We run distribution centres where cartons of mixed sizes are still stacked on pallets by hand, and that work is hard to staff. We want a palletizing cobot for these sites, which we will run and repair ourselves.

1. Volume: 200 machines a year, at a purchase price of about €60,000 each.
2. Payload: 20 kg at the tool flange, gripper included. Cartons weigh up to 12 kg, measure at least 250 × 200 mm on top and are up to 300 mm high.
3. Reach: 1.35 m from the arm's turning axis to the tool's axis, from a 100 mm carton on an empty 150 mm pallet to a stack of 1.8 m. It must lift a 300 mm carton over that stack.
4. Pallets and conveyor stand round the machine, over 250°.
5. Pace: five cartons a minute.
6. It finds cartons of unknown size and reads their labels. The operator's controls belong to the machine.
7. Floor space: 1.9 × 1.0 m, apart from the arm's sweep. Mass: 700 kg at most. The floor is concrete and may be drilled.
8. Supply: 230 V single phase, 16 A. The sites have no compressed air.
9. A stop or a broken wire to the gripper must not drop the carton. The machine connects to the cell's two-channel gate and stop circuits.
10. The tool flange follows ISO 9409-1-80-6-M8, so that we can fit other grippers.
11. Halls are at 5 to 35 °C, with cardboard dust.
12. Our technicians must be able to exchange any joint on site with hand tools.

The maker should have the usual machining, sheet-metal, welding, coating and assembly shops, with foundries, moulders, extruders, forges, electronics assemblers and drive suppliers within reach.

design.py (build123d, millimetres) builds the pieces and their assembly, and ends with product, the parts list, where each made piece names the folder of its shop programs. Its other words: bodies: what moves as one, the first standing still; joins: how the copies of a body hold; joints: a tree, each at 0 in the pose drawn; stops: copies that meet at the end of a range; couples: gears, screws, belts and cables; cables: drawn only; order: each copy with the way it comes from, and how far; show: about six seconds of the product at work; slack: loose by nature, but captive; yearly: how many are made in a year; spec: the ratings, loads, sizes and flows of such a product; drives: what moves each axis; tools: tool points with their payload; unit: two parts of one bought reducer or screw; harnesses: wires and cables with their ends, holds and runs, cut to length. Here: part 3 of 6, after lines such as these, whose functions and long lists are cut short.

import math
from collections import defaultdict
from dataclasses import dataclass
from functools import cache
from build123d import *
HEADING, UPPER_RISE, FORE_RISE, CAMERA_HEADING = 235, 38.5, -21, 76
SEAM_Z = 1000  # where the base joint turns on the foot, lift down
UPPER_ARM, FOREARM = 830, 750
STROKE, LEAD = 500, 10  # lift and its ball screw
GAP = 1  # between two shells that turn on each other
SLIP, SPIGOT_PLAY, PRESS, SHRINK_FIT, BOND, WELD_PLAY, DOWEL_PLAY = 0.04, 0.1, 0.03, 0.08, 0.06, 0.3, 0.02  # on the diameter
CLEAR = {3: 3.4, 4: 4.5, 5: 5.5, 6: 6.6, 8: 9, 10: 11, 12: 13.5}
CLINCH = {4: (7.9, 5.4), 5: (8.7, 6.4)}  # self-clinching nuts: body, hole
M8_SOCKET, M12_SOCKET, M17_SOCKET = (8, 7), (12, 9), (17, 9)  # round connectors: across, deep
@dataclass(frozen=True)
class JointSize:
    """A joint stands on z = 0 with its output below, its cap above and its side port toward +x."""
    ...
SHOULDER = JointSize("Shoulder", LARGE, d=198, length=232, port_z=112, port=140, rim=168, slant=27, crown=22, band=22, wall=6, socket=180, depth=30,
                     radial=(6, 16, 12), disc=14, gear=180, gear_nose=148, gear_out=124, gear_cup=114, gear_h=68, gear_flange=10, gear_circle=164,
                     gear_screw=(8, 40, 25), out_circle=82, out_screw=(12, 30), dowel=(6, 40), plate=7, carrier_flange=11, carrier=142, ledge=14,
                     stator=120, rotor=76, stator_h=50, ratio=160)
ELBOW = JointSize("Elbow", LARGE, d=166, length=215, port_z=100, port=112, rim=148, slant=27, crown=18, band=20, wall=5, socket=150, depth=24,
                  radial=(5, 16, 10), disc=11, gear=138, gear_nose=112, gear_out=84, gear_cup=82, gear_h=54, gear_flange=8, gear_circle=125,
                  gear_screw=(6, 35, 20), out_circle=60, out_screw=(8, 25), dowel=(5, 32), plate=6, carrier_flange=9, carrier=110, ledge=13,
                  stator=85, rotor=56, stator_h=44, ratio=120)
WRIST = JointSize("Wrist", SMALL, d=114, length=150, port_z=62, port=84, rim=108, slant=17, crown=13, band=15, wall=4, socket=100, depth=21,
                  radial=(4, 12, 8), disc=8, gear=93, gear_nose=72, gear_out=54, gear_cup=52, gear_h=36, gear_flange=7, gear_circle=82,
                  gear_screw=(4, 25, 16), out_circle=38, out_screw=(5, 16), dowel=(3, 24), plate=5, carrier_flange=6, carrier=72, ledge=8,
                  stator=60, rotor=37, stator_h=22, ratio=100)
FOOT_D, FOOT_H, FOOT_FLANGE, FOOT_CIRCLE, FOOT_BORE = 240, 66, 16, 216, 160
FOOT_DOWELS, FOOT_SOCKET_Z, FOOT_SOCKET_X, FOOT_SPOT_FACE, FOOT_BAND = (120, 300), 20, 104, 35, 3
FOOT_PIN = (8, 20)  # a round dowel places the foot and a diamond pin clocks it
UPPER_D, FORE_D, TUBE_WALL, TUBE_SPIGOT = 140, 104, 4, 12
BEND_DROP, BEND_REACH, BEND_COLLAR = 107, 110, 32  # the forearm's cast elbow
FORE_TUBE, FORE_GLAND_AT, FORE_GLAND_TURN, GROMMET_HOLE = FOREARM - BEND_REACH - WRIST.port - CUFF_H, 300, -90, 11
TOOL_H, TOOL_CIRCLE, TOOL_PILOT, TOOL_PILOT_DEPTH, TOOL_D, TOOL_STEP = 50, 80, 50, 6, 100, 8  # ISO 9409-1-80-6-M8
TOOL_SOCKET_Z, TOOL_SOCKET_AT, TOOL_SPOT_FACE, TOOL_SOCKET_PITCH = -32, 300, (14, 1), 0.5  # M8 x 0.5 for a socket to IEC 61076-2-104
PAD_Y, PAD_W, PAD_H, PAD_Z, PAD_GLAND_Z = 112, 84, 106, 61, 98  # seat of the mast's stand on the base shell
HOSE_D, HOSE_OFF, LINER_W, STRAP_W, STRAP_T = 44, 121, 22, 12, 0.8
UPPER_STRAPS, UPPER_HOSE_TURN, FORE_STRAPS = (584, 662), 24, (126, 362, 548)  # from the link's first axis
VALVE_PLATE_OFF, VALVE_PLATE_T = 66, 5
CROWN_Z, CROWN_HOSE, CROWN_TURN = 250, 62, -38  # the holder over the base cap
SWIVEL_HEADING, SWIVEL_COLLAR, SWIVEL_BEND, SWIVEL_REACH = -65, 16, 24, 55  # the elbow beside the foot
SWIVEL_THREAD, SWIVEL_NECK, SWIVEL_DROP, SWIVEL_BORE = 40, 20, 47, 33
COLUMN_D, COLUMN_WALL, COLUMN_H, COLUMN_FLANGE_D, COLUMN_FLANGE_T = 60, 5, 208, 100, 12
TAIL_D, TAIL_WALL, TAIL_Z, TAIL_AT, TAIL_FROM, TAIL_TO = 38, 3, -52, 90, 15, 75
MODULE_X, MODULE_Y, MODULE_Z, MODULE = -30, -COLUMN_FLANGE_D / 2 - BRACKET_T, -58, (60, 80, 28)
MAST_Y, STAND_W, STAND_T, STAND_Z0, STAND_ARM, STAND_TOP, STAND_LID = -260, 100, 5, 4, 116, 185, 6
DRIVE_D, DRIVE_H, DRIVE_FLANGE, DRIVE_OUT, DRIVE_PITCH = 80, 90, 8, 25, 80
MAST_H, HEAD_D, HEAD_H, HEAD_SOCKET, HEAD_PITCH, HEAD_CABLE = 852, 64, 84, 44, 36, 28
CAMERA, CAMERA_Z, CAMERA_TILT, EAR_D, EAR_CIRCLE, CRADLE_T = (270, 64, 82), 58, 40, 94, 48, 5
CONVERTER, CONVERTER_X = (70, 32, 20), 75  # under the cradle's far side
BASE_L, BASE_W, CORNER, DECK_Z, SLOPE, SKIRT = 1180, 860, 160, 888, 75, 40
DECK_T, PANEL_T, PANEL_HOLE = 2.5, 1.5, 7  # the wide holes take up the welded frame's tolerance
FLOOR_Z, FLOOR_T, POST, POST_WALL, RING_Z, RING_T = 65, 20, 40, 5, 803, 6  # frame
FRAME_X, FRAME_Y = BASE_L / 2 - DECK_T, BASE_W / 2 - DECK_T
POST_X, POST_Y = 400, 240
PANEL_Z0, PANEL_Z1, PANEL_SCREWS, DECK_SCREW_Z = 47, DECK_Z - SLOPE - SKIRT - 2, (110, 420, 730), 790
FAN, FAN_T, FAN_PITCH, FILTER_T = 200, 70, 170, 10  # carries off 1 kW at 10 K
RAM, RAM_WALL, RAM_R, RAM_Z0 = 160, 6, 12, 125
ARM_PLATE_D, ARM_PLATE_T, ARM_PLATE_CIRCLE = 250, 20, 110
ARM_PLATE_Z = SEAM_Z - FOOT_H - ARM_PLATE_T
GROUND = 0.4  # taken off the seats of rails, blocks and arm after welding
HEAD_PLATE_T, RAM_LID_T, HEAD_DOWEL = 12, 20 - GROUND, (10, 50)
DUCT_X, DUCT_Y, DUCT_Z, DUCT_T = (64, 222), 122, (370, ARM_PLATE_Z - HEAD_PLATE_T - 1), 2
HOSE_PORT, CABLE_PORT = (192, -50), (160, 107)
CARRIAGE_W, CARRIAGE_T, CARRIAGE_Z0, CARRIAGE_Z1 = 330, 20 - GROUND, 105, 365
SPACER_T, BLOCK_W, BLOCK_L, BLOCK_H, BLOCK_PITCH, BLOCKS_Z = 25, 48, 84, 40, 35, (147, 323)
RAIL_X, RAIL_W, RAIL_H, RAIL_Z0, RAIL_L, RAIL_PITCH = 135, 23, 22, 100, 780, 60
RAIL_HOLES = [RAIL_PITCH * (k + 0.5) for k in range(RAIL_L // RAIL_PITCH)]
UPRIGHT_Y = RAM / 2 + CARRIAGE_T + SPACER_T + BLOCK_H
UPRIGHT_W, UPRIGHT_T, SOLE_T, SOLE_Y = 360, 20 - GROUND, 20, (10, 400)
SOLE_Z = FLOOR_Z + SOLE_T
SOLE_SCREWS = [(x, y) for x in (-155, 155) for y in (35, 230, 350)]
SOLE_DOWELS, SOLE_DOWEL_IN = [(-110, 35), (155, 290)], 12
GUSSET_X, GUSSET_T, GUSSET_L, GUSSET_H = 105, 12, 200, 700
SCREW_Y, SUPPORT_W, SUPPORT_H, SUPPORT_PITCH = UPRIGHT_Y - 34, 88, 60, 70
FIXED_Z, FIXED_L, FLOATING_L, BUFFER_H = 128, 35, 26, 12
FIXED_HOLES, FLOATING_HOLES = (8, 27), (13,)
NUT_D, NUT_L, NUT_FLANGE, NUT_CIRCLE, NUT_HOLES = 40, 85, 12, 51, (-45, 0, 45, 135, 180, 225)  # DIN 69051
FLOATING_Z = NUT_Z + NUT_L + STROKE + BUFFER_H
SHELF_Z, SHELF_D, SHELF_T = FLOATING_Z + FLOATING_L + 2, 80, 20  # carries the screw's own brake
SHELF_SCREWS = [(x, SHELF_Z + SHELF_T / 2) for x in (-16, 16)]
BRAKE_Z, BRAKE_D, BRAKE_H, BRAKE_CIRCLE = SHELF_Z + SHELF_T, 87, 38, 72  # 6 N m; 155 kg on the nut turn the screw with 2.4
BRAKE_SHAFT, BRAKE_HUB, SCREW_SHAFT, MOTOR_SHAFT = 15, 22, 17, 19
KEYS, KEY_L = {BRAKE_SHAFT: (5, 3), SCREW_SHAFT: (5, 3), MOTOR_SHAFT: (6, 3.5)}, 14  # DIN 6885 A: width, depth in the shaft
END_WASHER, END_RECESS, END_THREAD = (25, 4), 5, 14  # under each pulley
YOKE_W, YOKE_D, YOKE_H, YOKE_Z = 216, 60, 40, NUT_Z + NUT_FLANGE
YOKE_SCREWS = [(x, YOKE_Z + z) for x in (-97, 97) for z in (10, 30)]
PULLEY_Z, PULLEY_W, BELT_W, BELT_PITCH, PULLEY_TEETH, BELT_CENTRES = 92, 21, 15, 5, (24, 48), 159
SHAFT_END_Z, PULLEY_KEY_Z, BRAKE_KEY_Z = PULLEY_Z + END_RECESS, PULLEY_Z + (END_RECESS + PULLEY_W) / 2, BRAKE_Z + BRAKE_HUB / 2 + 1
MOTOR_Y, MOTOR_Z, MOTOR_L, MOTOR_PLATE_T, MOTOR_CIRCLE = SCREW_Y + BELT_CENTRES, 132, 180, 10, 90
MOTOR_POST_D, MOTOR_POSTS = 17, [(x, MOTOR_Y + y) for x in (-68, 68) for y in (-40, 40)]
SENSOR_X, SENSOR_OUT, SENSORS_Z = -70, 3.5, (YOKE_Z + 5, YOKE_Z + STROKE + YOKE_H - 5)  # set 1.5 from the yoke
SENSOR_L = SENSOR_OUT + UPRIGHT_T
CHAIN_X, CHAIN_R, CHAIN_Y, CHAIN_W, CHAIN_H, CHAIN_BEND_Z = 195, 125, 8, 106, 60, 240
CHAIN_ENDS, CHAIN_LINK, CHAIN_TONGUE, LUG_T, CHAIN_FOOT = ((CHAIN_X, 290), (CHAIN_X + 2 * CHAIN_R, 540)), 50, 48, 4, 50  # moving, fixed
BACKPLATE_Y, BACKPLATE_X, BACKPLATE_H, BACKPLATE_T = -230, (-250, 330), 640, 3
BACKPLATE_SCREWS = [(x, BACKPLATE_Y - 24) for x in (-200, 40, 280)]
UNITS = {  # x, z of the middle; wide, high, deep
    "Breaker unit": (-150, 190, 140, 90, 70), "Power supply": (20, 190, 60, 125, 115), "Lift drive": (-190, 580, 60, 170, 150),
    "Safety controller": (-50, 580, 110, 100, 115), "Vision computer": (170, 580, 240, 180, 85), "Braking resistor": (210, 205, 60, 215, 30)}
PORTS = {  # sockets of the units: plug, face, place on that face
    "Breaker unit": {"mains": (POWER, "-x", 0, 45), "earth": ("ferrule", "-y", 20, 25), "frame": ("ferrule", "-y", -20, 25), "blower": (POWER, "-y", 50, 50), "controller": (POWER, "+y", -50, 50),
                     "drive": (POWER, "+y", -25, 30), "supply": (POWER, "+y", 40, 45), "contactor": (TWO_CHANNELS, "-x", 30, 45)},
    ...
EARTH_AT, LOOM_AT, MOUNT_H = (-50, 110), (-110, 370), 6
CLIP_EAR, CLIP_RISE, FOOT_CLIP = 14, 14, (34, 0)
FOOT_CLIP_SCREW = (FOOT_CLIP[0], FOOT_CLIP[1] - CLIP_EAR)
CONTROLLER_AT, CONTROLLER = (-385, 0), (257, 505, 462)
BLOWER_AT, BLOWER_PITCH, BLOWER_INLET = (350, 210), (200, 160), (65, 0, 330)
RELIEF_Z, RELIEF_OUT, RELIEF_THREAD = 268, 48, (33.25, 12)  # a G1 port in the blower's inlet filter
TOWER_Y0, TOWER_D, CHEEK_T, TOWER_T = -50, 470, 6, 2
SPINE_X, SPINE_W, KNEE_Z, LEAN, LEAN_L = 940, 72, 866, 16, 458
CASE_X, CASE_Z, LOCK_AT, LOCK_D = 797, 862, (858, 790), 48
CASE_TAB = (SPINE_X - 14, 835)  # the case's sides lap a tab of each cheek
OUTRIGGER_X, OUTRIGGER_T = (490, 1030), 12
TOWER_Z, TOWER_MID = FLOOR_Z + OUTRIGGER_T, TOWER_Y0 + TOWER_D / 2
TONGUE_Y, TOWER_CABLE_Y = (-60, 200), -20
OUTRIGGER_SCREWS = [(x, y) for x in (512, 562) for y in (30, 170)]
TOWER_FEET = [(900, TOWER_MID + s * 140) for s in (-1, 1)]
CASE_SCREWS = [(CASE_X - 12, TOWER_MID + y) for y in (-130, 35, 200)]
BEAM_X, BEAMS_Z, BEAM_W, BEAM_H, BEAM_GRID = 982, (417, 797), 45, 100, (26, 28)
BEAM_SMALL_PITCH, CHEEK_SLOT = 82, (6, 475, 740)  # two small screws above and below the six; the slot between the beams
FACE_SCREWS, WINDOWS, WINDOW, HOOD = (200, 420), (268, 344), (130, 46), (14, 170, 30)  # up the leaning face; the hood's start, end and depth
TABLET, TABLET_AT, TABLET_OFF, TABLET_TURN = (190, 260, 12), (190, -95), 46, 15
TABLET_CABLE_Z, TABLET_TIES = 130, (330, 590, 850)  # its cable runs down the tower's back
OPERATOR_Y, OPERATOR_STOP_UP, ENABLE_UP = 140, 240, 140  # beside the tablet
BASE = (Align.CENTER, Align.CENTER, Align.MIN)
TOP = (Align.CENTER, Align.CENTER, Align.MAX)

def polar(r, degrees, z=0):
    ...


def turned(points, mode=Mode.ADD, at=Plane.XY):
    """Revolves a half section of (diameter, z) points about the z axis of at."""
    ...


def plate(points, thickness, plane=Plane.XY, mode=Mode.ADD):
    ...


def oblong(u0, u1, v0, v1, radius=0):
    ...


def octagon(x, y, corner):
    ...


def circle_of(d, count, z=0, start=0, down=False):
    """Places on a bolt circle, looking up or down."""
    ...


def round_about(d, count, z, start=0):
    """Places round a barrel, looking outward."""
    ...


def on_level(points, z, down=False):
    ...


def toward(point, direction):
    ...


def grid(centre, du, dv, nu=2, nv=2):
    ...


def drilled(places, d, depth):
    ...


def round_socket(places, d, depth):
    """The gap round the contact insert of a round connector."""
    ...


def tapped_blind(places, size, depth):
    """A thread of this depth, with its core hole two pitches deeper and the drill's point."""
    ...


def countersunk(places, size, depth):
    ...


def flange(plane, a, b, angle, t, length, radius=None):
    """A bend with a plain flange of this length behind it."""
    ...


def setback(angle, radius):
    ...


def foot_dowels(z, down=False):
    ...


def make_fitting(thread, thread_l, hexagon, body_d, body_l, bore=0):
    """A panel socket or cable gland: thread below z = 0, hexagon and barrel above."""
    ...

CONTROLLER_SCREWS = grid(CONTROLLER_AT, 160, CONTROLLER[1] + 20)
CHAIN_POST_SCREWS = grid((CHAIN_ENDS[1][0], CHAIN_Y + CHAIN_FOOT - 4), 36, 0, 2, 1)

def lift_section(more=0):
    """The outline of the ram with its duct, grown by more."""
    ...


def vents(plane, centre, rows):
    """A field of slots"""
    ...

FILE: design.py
def make_side_panel(notched):
    """An end of the cabinet with its two cut corners: x across, y up, its inside on z = 0."""
    t = PANEL_T
    half, wing = BASE_W / 2 - CORNER - 1.5, CORNER * math.sqrt(2) - 4
    with BuildPart() as panel:
        plate(oblong(-half, half, PANEL_Z0, PANEL_Z1), t)
        flange(Plane.XY, (half, PANEL_Z0), (half, PANEL_Z1), -45, t, wing)
        flange(Plane.XY, (-half, PANEL_Z1), (-half, PANEL_Z0), -45, t, wing)
        drilled(on_level([(s * POST_Y, z) for s in (-1, 1) for z in PANEL_SCREWS], t), PANEL_HOLE, t)
        if notched:  # over the outrigger and the tower's cables
            plate([(TONGUE_Y[0] - 2, 0), (TONGUE_Y[1] + 2, 0), (TONGUE_Y[1] + 2, TOWER_Z + 2), (TOWER_CABLE_Y + 24, TOWER_Z + 2), (TOWER_CABLE_Y + 24, TOWER_Z + 24, -4),
                   (TOWER_CABLE_Y - 24, TOWER_Z + 24, -4), (TOWER_CABLE_Y - 24, TOWER_Z + 2), (TONGUE_Y[0] - 2, TOWER_Z + 2)], t, mode=Mode.SUBTRACT)
        vents(Plane.XY, (0, 260), 6)
    return panel.part


def make_levelling_foot():
    with BuildPart() as foot:
        turned([(0, 0), (80, 0), (80, 8), (34, 20), (20, 20), (20, 108, 1), (0, 108)])
        with BuildSketch(Plane.XY.offset(20)):
            RegularPolygon(12, 6, major_radius=False)
        extrude(amount=12)
    return foot.part


def make_nut(size, across, height):
    with BuildPart() as nut:
        with BuildSketch():
            RegularPolygon(across / 2, 6, major_radius=False)
            Circle(size / 2, mode=Mode.SUBTRACT)
        extrude(amount=height)
    return nut.part


# ================================================================ lift
def support_screws(z, heights):
    return [(s * SUPPORT_PITCH / 2, z + h) for s in (-1, 1) for h in heights]


BLOCK_SCREWS = [p for z in BLOCKS_Z for p in grid((0, z), BLOCK_PITCH, BLOCK_PITCH)]


def make_column_sole():
    t = SOLE_T
    with BuildPart() as sole:
        plate(oblong(-UPRIGHT_W / 2 - 10, UPRIGHT_W / 2 + 10, *SOLE_Y, 10), t)
        drilled(on_level(SOLE_SCREWS, t), CLEAR[12], t)
        drilled(on_level(SOLE_DOWELS, t), 10 + DOWEL_PLAY, t)
        drilled(on_level(MOTOR_POSTS, t), 8, t)
    return sole.part


def make_column_upright(ground=True):
    """Carries the rails and the screw's supports on its ground face; the belt passes under its arch, and the brake stands in its notch.
    x across, y is the height above the floor."""
    t, half, top = UPRIGHT_T + GROUND, UPRIGHT_W / 2, RAIL_Z0 + RAIL_L
    with BuildPart() as upright:
        plate([(-half, SOLE_Z), (-52, SOLE_Z), (-52, FIXED_Z - 6, -10), (52, FIXED_Z - 6, -10), (52, SOLE_Z), (half, SOLE_Z), (half, top, -10),
               (50, top), (50, BRAKE_Z, -5), (-50, BRAKE_Z, -5), (-50, top), (-half, top, -10)], t)
        plate(oblong(-50, 50, 260, 660, 25), t, mode=Mode.SUBTRACT)
        drilled(on_level([(s * RAIL_X, RAIL_Z0 + z) for s in (-1, 1) for z in RAIL_HOLES], t), 6, t)
        drilled(on_level(support_screws(FIXED_Z, FIXED_HOLES) + support_screws(FLOATING_Z, FLOATING_HOLES), t), 8, t)
        drilled(on_level([(SENSOR_X, z) for z in SENSORS_Z], t), 12, t)
        drilled(on_level(SHELF_SCREWS, t), CLEAR[8], t)
        if ground:
            plate(oblong(-half, half, RAIL_Z0 - 1, top), GROUND, Plane.XY.offset(UPRIGHT_T), Mode.SUBTRACT)
    return upright.part


def make_column_gusset():
    with BuildPart() as gusset:
        plate([(0, 0, 14), (GUSSET_L, 0), (GUSSET_L, 30), (30, GUSSET_H), (0, GUSSET_H)], GUSSET_T)
    return gusset.part


def make_carriage_plate(stock=0):
    """Welded to the ram; its ground back is z = 0."""
    t, back = CARRIAGE_T, Plane.XY.offset(-stock)
    with BuildPart() as carriage:
        plate(oblong(-CARRIAGE_W / 2, CARRIAGE_W / 2, CARRIAGE_Z0, CARRIAGE_Z1, 8), t + stock, back)
        plate(oblong(-50, 50, 0, RAM_Z0, 10), t + stock, back, Mode.SUBTRACT)  # over the screw's pulley
        plate(oblong(-50, 50, SHELF_Z - STROKE - BUFFER_H, CARRIAGE_Z1 + 20, 10), t + stock, back, Mode.SUBTRACT)  # round the brake, with the lift up
        drilled(on_level([(s * RAIL_X + x, z) for s in (-1, 1) for x, z in BLOCK_SCREWS], t), CLEAR[6], t + stock)
        drilled(on_level(YOKE_SCREWS, t), CLEAR[8], t + stock)
    return carriage.part


def make_block_spacer():
    with BuildPart() as bar:
        plate(oblong(-25, 25, CARRIAGE_Z0, CARRIAGE_Z1), SPACER_T)
        drilled(on_level(BLOCK_SCREWS, SPACER_T), CLEAR[6], SPACER_T)
    return bar.part


def nut_screws(z, down=False):
    return [Pos(polar(NUT_CIRCLE / 2, a, z)) * Rot(180 * down, 0, 0) for a in NUT_HOLES]


def make_nut_yoke():
    """Joins the ball nut to the carriage; the screw's axis is z."""
    front = RAM / 2 + CARRIAGE_T - SCREW_Y
    with BuildPart() as yoke:
        plate(oblong(-YOKE_W / 2, YOKE_W / 2, front, front + YOKE_D), YOKE_H)
        turned([(0, 0), (NUT_D + 1, 0), (NUT_D, 0.5), (NUT_D, YOKE_H), (0, YOKE_H)], Mode.SUBTRACT)
        tapped_blind(nut_screws(0, True), 6, 15)
        tapped_blind([Pos(x, front, z - YOKE_Z) * Rot(90, 0, 0) for x, z in YOKE_SCREWS], 8, 18)
    return yoke.part


def head_dowels(z):
    return circle_of(ARM_PLATE_CIRCLE, 2, z)


def make_ram_lid(stock=0):
    """Flush with the ram; its top is ground and its dowel holes are reamed after welding."""
    t = RAM_LID_T + stock
    with BuildPart() as lid:
        plate(oblong(-RAM / 2, RAM / 2, -RAM / 2, RAM / 2, RAM_R), t)
        drilled(circle_of(ARM_PLATE_CIRCLE, 6, t, 30), 12, t)
        drilled(head_dowels(t), HEAD_DOWEL[0], t)
    return lid.part


def make_ram_duct():
    """Welded to the ram round the hose and the arm's cable, so that one smooth column passes the deck."""
    t, (x0, x1), (z0, z1) = DUCT_T, DUCT_X, DUCT_Z
    wall, front, rear = Plane((x1 - t, 0, 0), (0, 1, 0), (1, 0, 0)), t - RAM / 2, DUCT_Y - 2 * t
    half, deep = (z1 - z0) / 2, x1 - x0 - 4 * t
    with BuildPart() as duct:
        plate(oblong(front, rear, z0, z1), t, wall)
        flange(wall, (front, z1), (front, z0), -90, t, deep + 2 * t)
        side = flange(wall, (rear, z0), (rear, z1), -90, t, deep)
        flange(side, (half, deep), (-half, deep), -90, t, rear - RAM / 2)
    return duct.part


def make_head_plate():
    """Closes ram and duct without overhanging them, and takes the hose and the arm's cable up with the lift."""
    t = HEAD_PLATE_T
    with BuildPart() as head:
        plate(lift_section(), t)
        drilled(circle_of(ARM_PLATE_CIRCLE, 6, t, 30), CLEAR[12], t)
        drilled(head_dowels(t), HEAD_DOWEL[0] + DOWEL_PLAY, t)
        drilled(on_level([HOSE_PORT], t), SWIVEL_THREAD + 0.5, t)
        drilled(on_level([CABLE_PORT], t), 16, t)
    return head.part


def make_arm_plate():
    t = ARM_PLATE_T
    with BuildPart() as disc:
        turned([(0, 0), (ARM_PLATE_D, 0, 1), (ARM_PLATE_D, t, 1.5), (0, t)])
        drilled(circle_of(ARM_PLATE_CIRCLE, 6, t, 30), CLEAR[12], t)
        drilled(circle_of(ARM_PLATE_CIRCLE, 6, t, 30), 20, 12)
        drilled(circle_of(FOOT_CIRCLE, 6, t, 30), 10, t)
        drilled(foot_dowels(t), FOOT_PIN[0], t)
        drilled(head_dowels(t), HEAD_DOWEL[0] + DOWEL_PLAY, t)
        drilled(on_level([FOOT_CLIP_SCREW], t), 4, t)
    return disc.part


def rail_section(play=0):
    """x across, y from the rail's seat; the blocks grip its waist."""
    half = [(RAIL_W / 2, 0), (RAIL_W / 2, 9), (RAIL_W / 2 - 3, 12), (RAIL_W / 2 - 3, 14), (RAIL_W / 2, 17), (RAIL_W / 2, RAIL_H + play)]
    return [(x + play, y) for x, y in half] + [(-x - play, y) for x, y in reversed(half)]


def make_rail():
    with BuildPart() as rail:
        plate(rail_section(), RAIL_L)
        holes = [Pos(0, RAIL_H, z) * Rot(-90, 0, 0) for z in RAIL_HOLES]
        drilled(holes, 7, RAIL_H)
        drilled(holes, 11, 9)
    return rail.part


BLOCK_HOLES = [Pos(x, BLOCK_H, z) * Rot(-90, 0, 0) for x, z in grid((0, 0), BLOCK_PITCH, BLOCK_PITCH)]


def make_rail_block():
    with BuildPart() as block:
        plate([(-BLOCK_W / 2, 5.5), (BLOCK_W / 2, 5.5), (BLOCK_W / 2, BLOCK_H, 1), (-BLOCK_W / 2, BLOCK_H, 1)], BLOCK_L, Plane.XY.offset(-BLOCK_L / 2))
        plate(rail_section(0.04), BLOCK_L, Plane.XY.offset(-BLOCK_L / 2), Mode.SUBTRACT)
        drilled(BLOCK_HOLES, 6, 8)
    return block.part


def key_seat(shaft, z):
    """The floor of the keyseat in a shaft along z."""
    return Plane((0, shaft / 2 - KEYS[shaft][1], z), (0, 0, 1), (0, 1, 0)).location


def make_key(shaft, less=0):
    with BuildPart() as key:
        with BuildSketch():
            SlotOverall(KEY_L, KEYS[shaft][0] - less)
        extrude(amount=KEYS[shaft][0])
    return key.part


def keyed_bore(shaft, height):
    width, depth = KEYS[shaft]
    drilled([Pos(0, 0, height)], shaft + 0.02, height)
    plate(oblong(-width / 2 - 0.01, width / 2 + 0.01, 0, shaft / 2 - depth + width + 0.3), height, mode=Mode.SUBTRACT)


def shaft_end(z):
    return on_level([(0, 0)], z, True)


def make_ball_screw():
    """25 x 10, with its ends machined for the pulley below and the brake above; z is the height above the floor."""
    hub, top = PULLEY_Z + PULLEY_W, FLOATING_Z + FLOATING_L
    with BuildPart() as screw:
        turned([(0, SHAFT_END_Z), (SCREW_SHAFT, SHAFT_END_Z, 0.5), (SCREW_SHAFT, hub), (20, hub), (20, FIXED_Z + FIXED_L), (25, FIXED_Z + FIXED_L),
                (25, FLOATING_Z), (20, FLOATING_Z), (20, top, 0.5), (BRAKE_SHAFT, top), (BRAKE_SHAFT, BRAKE_Z + BRAKE_HUB, 0.5), (0, BRAKE_Z + BRAKE_HUB)])
        plate(oblong(SCREW_SHAFT / 2 - 1, 10, -6, 6), PULLEY_W, Plane.XY.offset(PULLEY_Z), Mode.SUBTRACT)
        for shaft, z in ((SCREW_SHAFT, PULLEY_KEY_Z), (BRAKE_SHAFT, BRAKE_KEY_Z)):
            add(key_seat(shaft, z) * make_key(shaft, PRESS), mode=Mode.SUBTRACT)
        drilled(shaft_end(SHAFT_END_Z), 5, END_THREAD)
    return screw.part


def make_end_washer():
    d, t = END_WASHER
    with BuildPart() as washer:
        Cylinder(d / 2, t, align=BASE)
        countersunk([Pos(0, 0, t)], 5, t)
    return washer.part


def lift_brake_screws(z):
    return circle_of(BRAKE_CIRCLE, 3, z, 30)


def make_brake_shelf():
    """Screwed to the upright over the floating support; the screw's axis is z."""
    back = UPRIGHT_Y - SCREW_Y
    with BuildPart() as shelf:
        plate(oblong(-SUPPORT_W / 2, SUPPORT_W / 2, back - SHELF_D, back), SHELF_T)
        drilled([Pos(0, 0, SHELF_T)], BRAKE_SHAFT + 6, SHELF_T)
        tapped_blind(lift_brake_screws(SHELF_T), 4, 13)
        tapped_blind([Pos(x, back, z - SHELF_Z) * Rot(-90, 0, 0) for x, z in SHELF_SCREWS], 8, 17)
    return shelf.part


def make_lift_brake():
    """Spring-applied, on the ball screw itself: it holds the lift without belt or motor. The encoder under its cap tells the drive when the belt has gone."""
    with BuildPart() as body:
        turned([(31, 0), (BRAKE_D, 0), (BRAKE_D, BRAKE_H, 1), (58, BRAKE_H), (58, BRAKE_H + 14, 2), (0, BRAKE_H + 14), (0, BRAKE_HUB + 2), (31, BRAKE_HUB + 2),
                (31, 15.1), (61, 15.1), (61, 7.9), (31, 7.9)])
        drilled(lift_brake_screws(BRAKE_H), CLEAR[4], BRAKE_H)
    return body.part


def make_lift_brake_disc():
    with BuildPart() as disc:
        turned([(0, 2), (30, 2), (30, 8), (60, 8), (60, 15), (30, 15), (30, BRAKE_HUB), (0, BRAKE_HUB)])
        keyed_bore(BRAKE_SHAFT, BRAKE_HUB)
    return disc.part


def make_ball_nut():
    with BuildPart() as nut:
        turned([(25.1, 0), (62, 0), (62, NUT_FLANGE), (NUT_D - SLIP, NUT_FLANGE), (NUT_D - SLIP, NUT_L, 1), (25.1, NUT_L)])
        Box(70, 48, 2 * NUT_L, mode=Mode.INTERSECT)
        drilled(nut_screws(NUT_FLANGE), CLEAR[6], NUT_FLANGE)
    return nut.part


def make_screw_support(length, holes):
    """Pillow block of the ball screw, whose axis is z."""
    back = UPRIGHT_Y - SCREW_Y
    with BuildPart() as support:
        plate([(-SUPPORT_W / 2, back), (-SUPPORT_W / 2, back - 50), (-26, back - 50), (-26, back - SUPPORT_H, 3), (26, back - SUPPORT_H, 3), (26, back - 50),
               (SUPPORT_W / 2, back - 50), (SUPPORT_W / 2, back)], length)
        turned([(0, 0), (28.1, 0), (28.1, 5.95), (34.1, 5.95), (34.1, length - 5.95), (28.1, length - 5.95), (28.1, length), (0, length)], Mode.SUBTRACT)
        drilled([Pos(x, back - 50, z) * Rot(90, 0, 0) for x, z in support_screws(0, holes)], CLEAR[8], 50)
    return support.part


def make_support_ring(length):
    """The inner rings and collars of a pillow block."""
    with BuildPart() as ring:
        turned([(20, 0), (28, 0), (28, 6), (34, 6), (34, length - 6), (28, length - 6), (28, length), (20, length)])
    return ring.part


def pulley_d(teeth):
    return teeth * BELT_PITCH / math.pi - 1.1


def pulley_screw(r):
    return round_about(2 * r, 1, PULLEY_W / 2)[0]


def make_pulley(teeth, shaft):
    """HTD 5M, with a rim on each side of the belt. A key drives it, a set screw on the shaft's flat takes out the play, and a washer in its recess keeps it on."""
    d = pulley_d(teeth)
    with BuildPart() as pulley:
        with BuildSketch():
            Circle(d / 2)
            with PolarLocations(d / 2 - 0.4, teeth):
                Circle(1.4, mode=Mode.SUBTRACT)
        extrude(amount=PULLEY_W)
        with Locations((0, 0, 0), (0, 0, PULLEY_W - 2.5)):
            Cylinder(d / 2 + 3, 2.5, align=BASE)
        keyed_bore(shaft, PULLEY_W)
        drilled(shaft_end(0), END_WASHER[0] + 1, END_RECESS)
        drilled([pulley_screw(d / 2)], 6, d / 2)
    return pulley.part


def make_belt():
    """Round the screw's pulley at the origin and the motor's along y."""
    small, large = (pulley_d(n) / 2 for n in PULLEY_TEETH)
    lean = math.degrees(math.asin((large - small) / BELT_CENTRES))
    with BuildPart() as belt:
        for more, mode in ((1.8, Mode.ADD), (0, Mode.SUBTRACT)):
            a, b = (polar(large + more, t) for t in (lean, 180 - lean))
            c, d = (polar(small + more, t) + Vector(0, BELT_CENTRES) for t in (180 - lean, lean))
            with BuildSketch():
                with BuildLine():
                    ThreePointArc(a, (0, -large - more), b)
                    Line(b, c)
                    ThreePointArc(c, (0, BELT_CENTRES + small + more), d)
                    Line(d, a)
                make_face()
            extrude(amount=BELT_W, dir=(0, 0, 1), mode=mode)
    return belt.part


MOTOR_SOCKETS = on_level([(0, 15), (0, -15)], MOTOR_L)


def make_lift_motor():
    """80 mm servo motor with brake and encoder, flange down on z = 0."""
    with BuildPart() as motor:
        plate(oblong(-40, 40, -40, 40, 5), 8)
        plate(octagon(40, 40, 24), MOTOR_L - 40, Plane.XY.offset(8))
        turned([(0, -3), (70, -3), (70, MOTOR_L, 3), (0, MOTOR_L)])
        turned([(0, -3), (19.1, -3), (19.1, 9.95), (40.1, 9.95), (40.1, 100.05), (0, 100.05)], Mode.SUBTRACT)
        drilled(circle_of(MOTOR_CIRCLE, 4, 8, 45), CLEAR[6], 8)
        round_socket(MOTOR_SOCKETS[:1], *M17_SOCKET)
        round_socket(MOTOR_SOCKETS[1:], *M12_SOCKET)
    return motor.part


def make_lift_rotor():
    end = SHAFT_END_Z - MOTOR_Z
    with BuildPart() as rotor:
        turned([(0, end), (MOTOR_SHAFT, end, 0.5), (MOTOR_SHAFT, 10), (40, 10), (40, 100), (0, 100)])
        plate(oblong(MOTOR_SHAFT / 2 - 1, 11, -6, 6), PULLEY_W - END_RECESS, Plane.XY.offset(end), Mode.SUBTRACT)
        add(key_seat(MOTOR_SHAFT, PULLEY_KEY_Z - MOTOR_Z) * make_key(MOTOR_SHAFT, PRESS), mode=Mode.SUBTRACT)
        drilled(shaft_end(end), 5, END_THREAD)
    return rotor.part


def make_motor_plate():
    """Its slots tension the belt."""
    t = MOTOR_PLATE_T
    with BuildPart() as bridge:
        with BuildSketch():
            RectangleRounded(170, 124, 8)
            Circle(35.2, mode=Mode.SUBTRACT)
            with Locations(*[(x, y - MOTOR_Y) for x, y in MOTOR_POSTS]):
                SlotOverall(17, CLEAR[8], rotation=90, mode=Mode.SUBTRACT)
        extrude(amount=t)
        drilled(circle_of(MOTOR_CIRCLE, 4, t, 45), 6, t)
    return bridge.part


def make_limit_sensor():
    """Inductive, M12, with its lock nut; its face is z = 0."""
    with BuildPart() as sensor:
        turned([(0, 0), (12, 0, 0.5), (12, SENSOR_L), (18, SENSOR_L), (18, SENSOR_L + 4), (11, SENSOR_L + 4), (11, 42, 1), (0, 42)])
    return sensor.part


def chain_screws(end):
    """x, z of the two screws in an end link, and of the cable clamp's above it."""
    x, z = end
    return [(x - 18, z - 14), (x + 18, z - 14)], (x + CLIP_EAR, z + 24)


CHAIN_HOLES = [[Pos(x, CHAIN_Y, z) * Rot(-90, 0, 0) for x, z in chain_screws(end)[0]] for end in CHAIN_ENDS]


def chain_section(z):
    with BuildSketch(Plane((CHAIN_X, CHAIN_Y - CHAIN_W / 2, z))) as section:
        Rectangle(CHAIN_H, CHAIN_W)
        Rectangle(CHAIN_H - 8, CHAIN_W - 14, mode=Mode.SUBTRACT)
    return section.sketch


def tie_tongue(end):
    """On an end link, for the tie that holds the hose."""
    (x, z), inside, outside = end, CHAIN_H / 2 - 4, CHAIN_H / 2
    plate([(x + inside, z), (x + outside, z), (x + outside, z + CHAIN_TONGUE), (x + HOSE_D / 2, z + CHAIN_TONGUE), (x + HOSE_D / 2, z + 8)], 16, Plane.XZ.offset(-HOSE_PORT[1] - 8))

def make_energy_chain():
    """A closed chain, hanging in a U with the lift down."""
    (x0, _), (x1, z1) = CHAIN_ENDS
    y = CHAIN_Y - CHAIN_W / 2
    with BuildPart() as chain:
        with BuildLine() as path:
            ThreePointArc((x0, y, CHAIN_BEND_Z), (x0 + CHAIN_R, y, CHAIN_BEND_Z - CHAIN_R), (x1, y, CHAIN_BEND_Z))
            Line((x1, y, CHAIN_BEND_Z), (x1, y, z1))
        sweep(chain_section(CHAIN_BEND_Z), path.wire())
        tie_tongue(CHAIN_ENDS[1])
        drilled(CHAIN_HOLES[1], 5, 7)
    return chain.part


def make_chain_end():
    """The link that is screwed to the ram."""
    with BuildPart() as link:
        extrude(chain_section(CHAIN_ENDS[0][1]), 0.1 - CHAIN_LINK)
        tie_tongue(CHAIN_ENDS[0])
        drilled(CHAIN_HOLES[0], 5, 7)
    return link.part


def chain_holes(end, plane):
    pair, clamp = chain_screws(end)
    drilled([plane.location * Pos(x, z, LUG_T) for x, z in pair], CLEAR[5], LUG_T)
    drilled([plane.location * Pos(*clamp, LUG_T)], 4, LUG_T)


CHAIN_PLANE = Plane.XZ.offset(-CHAIN_Y - LUG_T)


def make_chain_lug():
    """Welded to the ram."""
    x, z = CHAIN_ENDS[0]
    with BuildPart() as lug:
        plate([(RAM / 2, z - 48), (x + 34, z - 48, -5), (x + 34, z + 40, -5), (x - 28, z + 40, -5), (x - 28, z, -5), (RAM / 2, z)], LUG_T, CHAIN_PLANE)
        chain_holes(CHAIN_ENDS[0], CHAIN_PLANE)
    return lug.part


def make_chain_post():
    (x, z), foot = CHAIN_ENDS[1], FLOOR_Z + LUG_T + 5
    with BuildPart() as post:
        plate([(x - 34, foot), (x + 34, foot), (x + 34, z + 40, -5), (x - 34, z + 40, -5)], LUG_T, CHAIN_PLANE)
        flange(CHAIN_PLANE, (x - 34, foot), (x + 34, foot), -90, LUG_T, CHAIN_FOOT, 5)
        chain_holes(CHAIN_ENDS[1], CHAIN_PLANE)
        drilled(on_level(CHAIN_POST_SCREWS, FLOOR_Z + LUG_T), CLEAR[8], LUG_T)
    return post.part


def make_chain_post_rib():
    with BuildPart() as rib:
        plate([(0, 0, 8), (CHAIN_FOOT, 0), (CHAIN_FOOT, 20), (12, CHAIN_ENDS[1][1] - FLOOR_Z - 40), (0, CHAIN_ENDS[1][1] - FLOOR_Z - 40)], LUG_T)
    return rib.part


# ================================================================ cabinet electrics
def make_cable_clamp(d):
    """Stands on z = 0 with the cable along y and its ear toward x."""
    with BuildPart() as clamp:
        with BuildSketch(Plane.XZ):
            Polygon((-8, 0), (CLIP_EAR + 6, 0), (CLIP_EAR + 6, 4), (8, 4), (8, CLIP_RISE), (-8, CLIP_RISE), align=None)
            with Locations((0, CLIP_RISE)):
                Circle(8)
                Circle(d / 2, mode=Mode.SUBTRACT)
        extrude(amount=5, both=True)
        drilled([Pos(CLIP_EAR, 0, 4)], CLEAR[4], 4)
    return clamp.part


def unit_screws(name):
    """Two screws through the tabs of a unit, about its middle."""
    return grid((0, 0), 0, UNITS[name][3] + 16, 1, 2)


def make_backplate():
    t, (x0, x1) = BACKPLATE_T, BACKPLATE_X
    wall, foot, top = Plane.XZ.offset(-BACKPLATE_Y - t), FLOOR_Z + 2 * t, FLOOR_Z + BACKPLATE_H
    with BuildPart() as sheet:
        plate(oblong(x0, x1, foot, top), t, wall)
        flange(wall, (x0 + 6, foot), (x1 - 6, foot), 90, t, 36)
        flange(wall, (x1, foot + 6), (x1, top), -90, t, 24)
        flange(wall, (x0, top), (x0, foot + 6), -90, t, 24)
        drilled(on_level(BACKPLATE_SCREWS, FLOOR_Z + t), CLEAR[8], t)
        drilled([wall.location * Pos(x + u, z + v, t) for name, (x, z, *_) in UNITS.items() for u, v in unit_screws(name)], CLINCH[5][1], t)
        drilled([wall.location * Pos(*EARTH_AT, t)], CLINCH[5][1], t)
        drilled([wall.location * Pos(*LOOM_AT, t)], HOSE_D + 8, t)
    return sheet.part


def make_tie_mount():
    with BuildPart() as mount:
        plate(oblong(-12, 12, -12, 12, 2), 2)
        plate(oblong(-6, 6, -3, 3), MOUNT_H)
        plate(oblong(-3, 3, -3, 3), 2, Plane.XY.offset(2), Mode.SUBTRACT)
    return mount.part


def port_place(unit, name):
    """The mouth of a unit's socket, with its pins along x."""
    (w, h, d), (_, face, a, b) = UNITS.get(unit, CONTROLLER)[-3:], PORTS[unit][name]
    return {"+y": Pos(a, h / 2, b) * Rot(-90, 0, 0), "-y": Pos(a, -h / 2, b) * Rot(90, 0, 0), "-x": Pos(-w / 2, a, b) * Rot(0, -90, 0), "+z": Pos(a, b, d)}[face]


def socket_pocket(place, plug):
    kind, *sizes = plug.split()
    if kind in ("pluggable", "RJ45"):
        with Locations(place):
            Box(*((float(sizes[0]) * int(sizes[1]) + 0.6, 9, 8) if sizes else (11.9, 6.9, 13)), align=TOP, mode=Mode.SUBTRACT)
    elif kind == "M23":
        round_socket([place], 23, 10)
    else:
        drilled([place], 4, 10)


def unit_sockets(unit):
    for name, (plug, *_) in PORTS[unit].items():
        socket_pocket(port_place(unit, name), plug)


def make_unit(name):
    """A unit on the backplate (z = 0): a case with cooling slots on a plate with two tabs."""
    w, h, d = UNITS[name][2:]
    with BuildPart() as unit:
        plate(oblong(-w / 2, w / 2, -h / 2, h / 2, 3), d)
        plate(oblong(-15, 15, -h / 2 - 15, h / 2 + 15, 3), 4)
        with Locations(*[(s * w / 2, y, d / 2) for s in (-1, 1) for _, y in grid((0, 0), 0, h / 8, 1, 6)]):
            Box(4, 4, 0.6 * d, mode=Mode.SUBTRACT)
        drilled(on_level(unit_screws(name), 4), CLEAR[5], 4)
        unit_sockets(name)
    return unit.part


def make_arm_controller():
    w, l, h = CONTROLLER
    with BuildPart() as case:
        plate(oblong(-w / 2, w / 2, -l / 2, l / 2, 10), h)
        plate(oblong(-95, 95, -l / 2 - 20, l / 2 + 20, 4), 4)
        with Locations(*[(-w / 2, 0, 80 + 20 * k) for k in range(8)]):
            Box(6, 200, 8, mode=Mode.SUBTRACT)
        drilled(on_level([(x - CONTROLLER_AT[0], y - CONTROLLER_AT[1]) for x, y in CONTROLLER_SCREWS], 4), CLEAR[8], 4)
        unit_sockets("Arm controller")
    return case.part


RELIEF_PORT = Plane((BLOWER_INLET[0], RELIEF_OUT, RELIEF_Z), (1, 0, 0), (0, 1, 0))


def make_blower():
    """Side-channel blower standing on its motor, with inlet filter, silencer and a foot on rubber mounts."""
    x, y, z = BLOWER_INLET
    with BuildPart() as blower:
        plate(oblong(-110, 110, -90, 90, 10), 4)
        turned([(0, 4), (130, 4), (130, 150), (236, 150, -30), (236, 230, -30), (0, 230)])
        turned([(0, 225), (70, 225), (70, z - 30, 4), (TAIL_D, z - 30), (TAIL_D, z), (TAIL_D - 5, z), (TAIL_D - 5, RELIEF_Z - 20), (0, RELIEF_Z - 20)], at=Plane((x, y, 0)))
        turned(oblong(0, 46, -25, 0), at=RELIEF_PORT)
        drilled([RELIEF_PORT.location], RELIEF_THREAD[0], RELIEF_THREAD[1] + 3)
        drilled([RELIEF_PORT.location], 26, RELIEF_OUT)
        turned([(0, 225), (56, 225), (56, z, 4), (0, z)], at=Plane((-x, y, 0)))
        drilled(on_level(grid((0, 0), *BLOWER_PITCH), 4), CLEAR[8], 4)
    return blower.part


def make_relief_valve():
    """Its spring lets air in at 180 mbar, so the blower keeps its cooling air when the release valve or a carton shuts the hose."""
    with BuildPart() as valve:
        add(make_fitting(*RELIEF_THREAD, 46, 44, 80))
        drilled(shaft_end(-RELIEF_THREAD[1]), 26, 30)
        drilled(round_about(44, 6, 40), 14, 6)
    return valve.part


FAN_HOLES = on_level(grid((0, 0), FAN_PITCH, FAN_PITCH), 0, True)


def make_fan():
    with BuildPart() as fan:
        with BuildSketch():
            RectangleRounded(FAN, FAN, 8)
            Circle(FAN / 2 - 4, mode=Mode.SUBTRACT)
            Circle(36)
            with PolarLocations(65, 7):
                Rectangle(69, 10, rotation=20)
        extrude(amount=FAN_T)
        drilled(shaft_end(0), FAN - 6, FILTER_T)  # for the filter mat; the fan blows inward, so no dust comes in by the slots
        drilled(FAN_HOLES, 4, 12)
    return fan.part


def make_filter_mat():
    with BuildPart() as mat:
        Cylinder(FAN / 2 - 3, FILTER_T, align=BASE)
    return mat.part


def make_enabling_switch():
    with BuildPart() as switch:
        turned([(0, -40), (22, -40), (22, 0), (30, 0), (30, 8, 1), (22, 8), (22, 14, -3), (0, 14)])
    return switch.part


def make_stop_button():
    """Mushroom head outside the panel (z > 0), its barrel through it."""
    with BuildPart() as button:
        turned([(0, -40), (22, -40), (22, 0), (30, 0), (30, 12), (20, 12), (20, 18), (40, 18), (40, 32, -8), (0, 32)])
    return button.part


# ================================================================ scanner tower
LEAN_FRAME = Pos(SPINE_X, TOWER_MID, KNEE_Z) * Rot(0, -LEAN, 0)  # z up the leaning face, x through the spine
TOWER_HALF = TOWER_D / 2 - CHEEK_T
BACK_KNEE = setback(LEAN, SPINE_W)


def leaning(through, up):
    """x, z of a point in the leaning part of the spine."""
    p = (LEAN_FRAME * Pos(through, 0, up)).position
    return p.X, p.Z


def beam_screws(z):
    return grid((BEAM_X, z), *BEAM_GRID, 2, 3)


def small_beam_screws(z, x=BEAM_X):
    return grid((x, z), 0, BEAM_SMALL_PITCH, 1, 2)


def make_outrigger():
    """Carries the tower, and is bolted into the cabinet by its tongue"""
    t, (x0, x1), y0, y1 = OUTRIGGER_T, OUTRIGGER_X, TOWER_Y0 - 10, TOWER_Y0 + TOWER_D + 10
    with BuildPart() as sole:
        plate([(x0, y0, -8), (x1, y0, -8), (x1, y1, -8), (705, y1, -8), (705, TONGUE_Y[1], -20), (x0, TONGUE_Y[1], -8)], t)
        drilled(on_level(OUTRIGGER_SCREWS, t), CLEAR[12], t)
        drilled(on_level(TOWER_FEET, t), 20, t)
        drilled(on_level(CASE_SCREWS, t), 6, t)
    return sole.part


def make_tower_cheek():
    """x as in the product, y is the height above the floor."""
    t = CHEEK_T
    with BuildPart() as cheek:
        plate([(SPINE_X, TOWER_Z), (SPINE_X + SPINE_W, TOWER_Z), (SPINE_X + SPINE_W, KNEE_Z + BACK_KNEE), (*leaning(SPINE_W, LEAN_L), -4), (*leaning(0, LEAN_L), -2), (SPINE_X, KNEE_Z)], t)
        plate(oblong(CASE_TAB[0] - 10, SPINE_X + 10, CASE_TAB[1] - 12, CASE_TAB[1] + 12, 4), t)
        drilled(on_level([CASE_TAB], t), 5, t)
        drilled(on_level([p for z in BEAMS_Z for p in beam_screws(z)], t), CLEAR[8], t)
        drilled(on_level([p for z in BEAMS_Z for p in small_beam_screws(z)], t), CLEAR[4], t)
        plate(oblong(BEAM_X - CHEEK_SLOT[0] / 2, BEAM_X + CHEEK_SLOT[0] / 2, *CHEEK_SLOT[1:], 2), t, mode=Mode.SUBTRACT)
        drilled(on_level([leaning(15, up) for up in FACE_SCREWS], t), CLEAR[4], t)
    return cheek.part


def make_tower_beam():
    """Between the cheeks"""
    with BuildPart() as beam:
        Box(BEAM_W, BEAM_H, 2 * TOWER_HALF)
        for down in (False, True):
            tapped_blind(on_level(grid((0, 0), *BEAM_GRID, 2, 3), -TOWER_HALF if down else TOWER_HALF, down), 8, 17)
            tapped_blind(on_level(small_beam_screws(0, 0), -TOWER_HALF if down else TOWER_HALF, down), 4, 12)
    return beam.part


TABLET_HOLES = grid((-50, 0), 0, 75, 1, 2)
TABLET_CABLE = Pos(SPINE_X + SPINE_W, TOWER_CABLE_Y, TABLET_CABLE_Z) * Rot(0, 90, 0)


def on_tower_back(up, y):
    return LEAN_FRAME * Pos(SPINE_W, y, up) * Rot(0, 90, 0)


OPERATOR_SWITCHES = {"Operator stop button": on_tower_back(OPERATOR_STOP_UP, OPERATOR_Y), "Enabling switch": on_tower_back(ENABLE_UP, OPERATOR_Y)}


def make_tower_back():
    """The back and top of the spine, in the product's frame."""
    t = TOWER_T
    back = setback(LEAN, 2 * t)
    wall, knee = Plane((SPINE_X + SPINE_W - t, TOWER_MID, 0), (0, 1, 0), (1, 0, 0)), KNEE_Z + BACK_KNEE - back
    slope = LEAN_L + BACK_KNEE - back - 2 * t
    with BuildPart() as sheet:
        plate(oblong(-TOWER_HALF, TOWER_HALF, TOWER_Z, knee), t, wall)
        upper = flange(wall, (TOWER_HALF, knee), (-TOWER_HALF, knee), -LEAN, t, slope)
        flange(upper, (TOWER_HALF, slope), (-TOWER_HALF, slope), -90, t, SPINE_W - 2 * t)
        drilled([on_tower_back(TABLET_AT[0] + u, TABLET_AT[1] + v) for u, v in TABLET_HOLES], CLEAR[5], t)
        drilled(OPERATOR_SWITCHES.values(), 22.3, t)
        drilled([TABLET_CABLE], GROMMET_HOLE, t)
    return sheet.part


FACE_PLANE = Plane((TOWER_T, 0, 0), (0, -1, 0), (-1, 0, 0))
SCANNER_AT = sum(WINDOWS) / 2
SCANNER_HOLES = grid((0, 0), WINDOW[0] + 30, 0, 2, 1)


def make_scanner_face():
    """The leaning face toward the arm, with the scanner's two windows; in the leaning frame."""
    t, half, low, high = TOWER_T, TOWER_HALF - 2 * TOWER_T, 4, LEAN_L - TOWER_T - 1
    with BuildPart() as face:
        plate(oblong(-half, half, low, high), t, FACE_PLANE)
        flange(FACE_PLANE, (half, low), (half, high), -90, t, 20)
        flange(FACE_PLANE, (-half, high), (-half, low), -90, t, 20)
        for up in WINDOWS:
            plate(oblong(-WINDOW[0] / 2, WINDOW[0] / 2, up - WINDOW[1] / 2, up + WINDOW[1] / 2, 3), t, FACE_PLANE, Mode.SUBTRACT)
        drilled([FACE_PLANE.location * Pos(u, SCANNER_AT + v, t) for u, v in SCANNER_HOLES], CLEAR[4], t)
        drilled([Pos(15, s * TOWER_HALF, up) * Rot(-90 * s, 0, 0) for s in (-1, 1) for up in FACE_SCREWS], CLINCH[4][1], t)
    return face.part


def make_scanner_hood():
    """The shallow box under the windows; in the leaning frame."""
    t, (low, high, depth), half = TOWER_T, HOOD, TOWER_HALF - 14
    front = FACE_PLANE.offset(depth)
    corners = oblong(-half, half, low + 2 * t, high - 2 * t)
    with BuildPart() as hood:
        plate(corners, t, front)
        for a, b in zip(map(Vector, corners), map(Vector, corners[1:] + corners[:1])):
            along = (b - a).normalized()
            flange(front, tuple(a + along), tuple(b - along), -90, t, depth - 2 * t)
    return hood.part


CASE_SIDE_SCREWS = [Pos(CASE_TAB[0], TOWER_MID + s * (TOWER_D / 2 + TOWER_T), CASE_TAB[1]) * Rot(-90 * s, 0, 0) for s in (-1, 1)]


def make_tower_case():
    """The cabinet in front of the spine: one sheet with both sides and the lid folded from it, in the product's frame."""
    t, half, top, deep = TOWER_T, TOWER_D / 2 - TOWER_T, CASE_Z - 2 * TOWER_T, SPINE_X - CASE_X - 2 * TOWER_T
    wall, gate, foot = Plane((CASE_X + t, TOWER_MID, 0), (0, -1, 0), (-1, 0, 0)), TOWER_MID - TOWER_CABLE_Y - 10, TOWER_Z + 2 * t
    with BuildPart() as case:
        plate([(-half, TOWER_Z), (5 - half, TOWER_Z), (5 - half, foot), (gate - 26, foot), (gate - 26, TOWER_Z + 24, -5), (gate + 26, TOWER_Z + 24, -5), (gate + 26, TOWER_Z), (half, TOWER_Z), (half, top), (-half, top)], t, wall)
        flange(wall, (half, TOWER_Z), (half, top - 1), -90, t, deep)
        flange(wall, (-half, top - 1), (-half, TOWER_Z), -90, t, deep)
        flange(wall, (half - 1, top), (1 - half, top), -90, t, deep)
        flange(wall, (8 - half, foot), (gate - 32, foot), 90, t, 20)
        drilled(on_level(CASE_SCREWS, TOWER_Z + t), CLEAR[6], t)
        drilled([Pos(LOCK_AT[0], TOWER_Y0 - t, LOCK_AT[1]) * Rot(90, 0, 0)], 22.3, t)
        drilled(CASE_SIDE_SCREWS, PANEL_HOLE, t)
    return case.part


def make_mode_switch():
    """Round rotary switch with a bar grip; the panel's face is z = 0."""
    with BuildPart() as switch:
        turned([(0, -40), (22, -40), (22, 0), (LOCK_D, 0), (LOCK_D, 5, 2), (0, 5)])
        plate(oblong(-4, 4, -21, 21, 3), 16)
    return switch.part


SCANNER_SOCKET = Pos(60, -70, -24) * Rot(90, 0, 0)


def make_scanner():
    """Barcode reader with two eyes; its face is z = 0 and it lies below."""
    with BuildPart() as scanner:
        plate(oblong(-92, 92, -70, 70, 6), 40, Plane.XY.offset(-40))
        for up in WINDOWS:
            plate(oblong(1 - WINDOW[0] / 2, WINDOW[0] / 2 - 1, up - SCANNER_AT - WINDOW[1] / 2 + 1, up - SCANNER_AT + WINDOW[1] / 2 - 1, 3), 1)
        drilled(on_level(SCANNER_HOLES, 0), 4, 10)
        socket_pocket(SCANNER_SOCKET, "RJ45")
    return scanner.part


TABLET_BACK = Plane(Pos(0, 0, TABLET_OFF) * Rot(-TABLET_TURN, 0, 0))
TABLET_SOCKET = TABLET_BACK.location * toward((-TABLET[0] / 2, 10, TABLET[2] / 2), (-1, 0, 0))


def make_tablet():
    """Operator's panel, turned a little on its foot, which stands on z = 0."""
    w, h, t = TABLET
    with BuildPart() as tablet:
        plate(oblong(-75, -25, -50, 50, 6), 2 * TABLET_OFF)
        split(bisect_by=TABLET_BACK, keep=Keep.BOTTOM)
        plate(oblong(-w / 2, w / 2, -h / 2, h / 2, 10), t, TABLET_BACK)
        plate(oblong(14 - w / 2, w / 2 - 14, 14 - h / 2, h / 2 - 14, 2), 1, TABLET_BACK.offset(t - 0.6), Mode.SUBTRACT)
        drilled(on_level(TABLET_HOLES, 0, True), 5, 11)
        round_socket([TABLET_SOCKET], *M8_SOCKET)
    return tablet.part


# ================================================================ where everything stands
X, Y, Z = Vector(1, 0, 0), Vector(0, 1, 0), Vector(0, 0, 1)
HERE, OVER = Location(), Rot(180, 0, 0)


def frame(origin, x, z):
    return Plane(origin, x, z).location


def at(place, *point):
    return [round(v, 3) for v in (place * Pos(*point)).position]


def way(place, direction):
    return [round(v, 6) for v in (place * Pos(direction)).position - place.position]


AHEAD = polar(1, HEADING)
OUTWARD = AHEAD.cross(Z)
UPPER_WAY, FORE_WAY = (AHEAD * math.cos(math.radians(a)) + Z * math.sin(math.radians(a)) for a in (UPPER_RISE, FORE_RISE))
WRIST_STEP = WRIST.port_z + GAP + WRIST.port
SHOULDER_AT = Z * (SEAM_Z + SHOULDER.port_z) + OUTWARD * (SHOULDER.port + GAP + SHOULDER.port_z)
ELBOW_AT = SHOULDER_AT + UPPER_WAY * UPPER_ARM
FORE_AT = ELBOW_AT + OUTWARD * (ELBOW.port_z + BEND_DROP)
J4_AT = FORE_AT + FORE_WAY * FOREARM
J5_AT = J4_AT - OUTWARD * WRIST_STEP
J6_AT = J5_AT + AHEAD * WRIST_STEP


@dataclass
class ArmAxis:
    name: str
    size: JointSize
    shell_piece: str
    centre: Vector
    to_cap: Vector
    to_port: Vector
    clocking: Vector  # of the output flange
    housing: str  # the bodies of shell and output
    output: str
    torque: tuple  # the gear's permitted mean and repeated peak, in N m
    speed: int

    def __post_init__(self):
        seam = self.centre - self.to_cap * self.size.port_z
        self.frame, self.out_frame, self.rotor = frame(seam, self.to_port, self.to_cap), frame(seam, self.clocking, self.to_cap), f"{self.name} rotor"
        self.parts = {}


J1, J2, J3, J4, J5, J6 = AXES = [
    ArmAxis("J1 base", SHOULDER, "Base shell", Z * (SEAM_Z + SHOULDER.port_z), Z, OUTWARD, X, "shoulder", "carriage", (790, 1140), 125),
    ArmAxis("J2 shoulder", SHOULDER, "Shoulder shell", SHOULDER_AT, OUTWARD, UPPER_WAY, Z, "upper arm", "shoulder", (790, 1140), 125),
    ArmAxis("J3 elbow", ELBOW, "Elbow shell", ELBOW_AT, -OUTWARD, -UPPER_WAY, FORE_WAY, "upper arm", "forearm", (281, 450), 150),
    ArmAxis("J4 wrist", WRIST, "Wrist shell", J4_AT, OUTWARD, -FORE_WAY, -AHEAD, "forearm", "wrist 1", (64, 107), 210),
    ArmAxis("J5 wrist", WRIST, "Wrist shell", J5_AT, -AHEAD, OUTWARD, Z, "wrist 1", "wrist 2", (64, 107), 210),
    ArmAxis("J6 tool", WRIST, "Wrist shell", J6_AT, Z, -AHEAD, X, "wrist 2", "tool", (64, 107), 210)]
UPPER = frame(SHOULDER_AT, OUTWARD, UPPER_WAY)  # z along the link, -y to its top
FORE = frame(FORE_AT, OUTWARD, FORE_WAY)
UPPER_HOLDERS = [UPPER * Pos(0, 0, s) * Rot(0, 0, -90 - UPPER_HOSE_TURN) for s in UPPER_STRAPS]
FORE_HOLDERS = [FORE * Pos(0, 0, s) * Rot(0, 0, -90) for s in FORE_STRAPS[::2]]
VALVE_PLATE = frame(FORE_AT - OUTWARD * VALVE_PLATE_OFF, FORE_WAY, OUTWARD) * Pos(0, 0, -VALVE_PLATE_T)
FORE_GLAND = FORE * round_about(FORE_D, 1, FORE_GLAND_AT, FORE_GLAND_TURN)[0]
CROWN = J1.frame * Pos(0, 0, CROWN_Z + STAND_T) * Rot(0, 0, CROWN_TURN) * frame((0, 0, 0), Z, X)
GRIPPER = J6.out_frame * Pos(0, 0, -TOOL_H)
LID = GRIPPER * Pos(0, 0, -COLUMN_H)  # on top of the gripper's lid
MODULE_SEAT = GRIPPER * Pos(MODULE_X, MODULE_Y, MODULE_Z) * Rot(90, 0, 0)
DRIVE = J1.frame * Pos(0, MAST_Y, STAND_TOP)
MAST = Pos(DRIVE.position) * Rot(0, 0, CAMERA_HEADING)
MAST_TOP = MAST * Pos(0, 0, DRIVE_OUT + MAST_H)
CAMERA_SEAT = MAST_TOP * Pos(0, 0, CAMERA_Z) * Rot(CAMERA_TILT, 0, 0)
CONVERTER_SEAT = MAST_TOP * Pos(CONVERTER_X, 0)
FOOT = Pos(0, 0, SEAM_Z - FOOT_H)
SWIVEL = Pos(*HOSE_PORT, ARM_PLATE_Z) * Rot(0, 0, SWIVEL_HEADING)
ARM_SOCKET = FOOT * round_about(2 * FOOT_SOCKET_X, 1, FOOT_SOCKET_Z)[0]
TOOL_SOCKET = J6.out_frame * round_about(WRIST.port_d - 2 * TOOL_SPOT_FACE[1], 1, TOOL_SOCKET_Z, TOOL_SOCKET_AT)[0]
PAD = J1.frame * Plane.XZ.offset(PAD_Y).location
REAR = frame((0, FRAME_Y, 0), -X, Y)
KNOB = frame((LOCK_AT[0], TOWER_Y0 - TOWER_T, LOCK_AT[1]), X, -Y)


def facing_front(y):
    """An upright plate's frame: x as in the product, y up, z toward the viewer."""
    return Plane.XZ.offset(-y).location


# ================================================================ copies, joins and order of assembly
# Cap screws are class 12.9. Every screw without a toothed washer, every pillar and every fitting goes in with threadlocker, which also seals
# the threads that run through a spigot or the gripper's lid. Dowels go in with retaining compound, the gripper column's foot with flange sealant.
places, bodies, joins, order, fasteners = defaultdict(list), defaultdict(list), [], [], {}


def copy(piece, place, body):
    places[piece].append(place)
    bodies[body].append(name := f"{piece}-{len(places[piece])}")
    return name


def put(names, place=HERE, direction=Z, travel=60, onward=()):
    """A step of the assembly; onward are the further moves on the way out."""
    step = {"put": [names] if isinstance(names, str) else list(names)}
    if onward:
        return {**step, "path": [way(place, direction * travel), *map(list, onward)]}
    return {**step, "from": way(place, direction), "travel": travel}


def wrap(name):
    """Bands and straps are wound on; an O-ring is stretched over its spigot and the belt looped over its pulleys"""
    return {"put": [name], "in_place": "wound"}
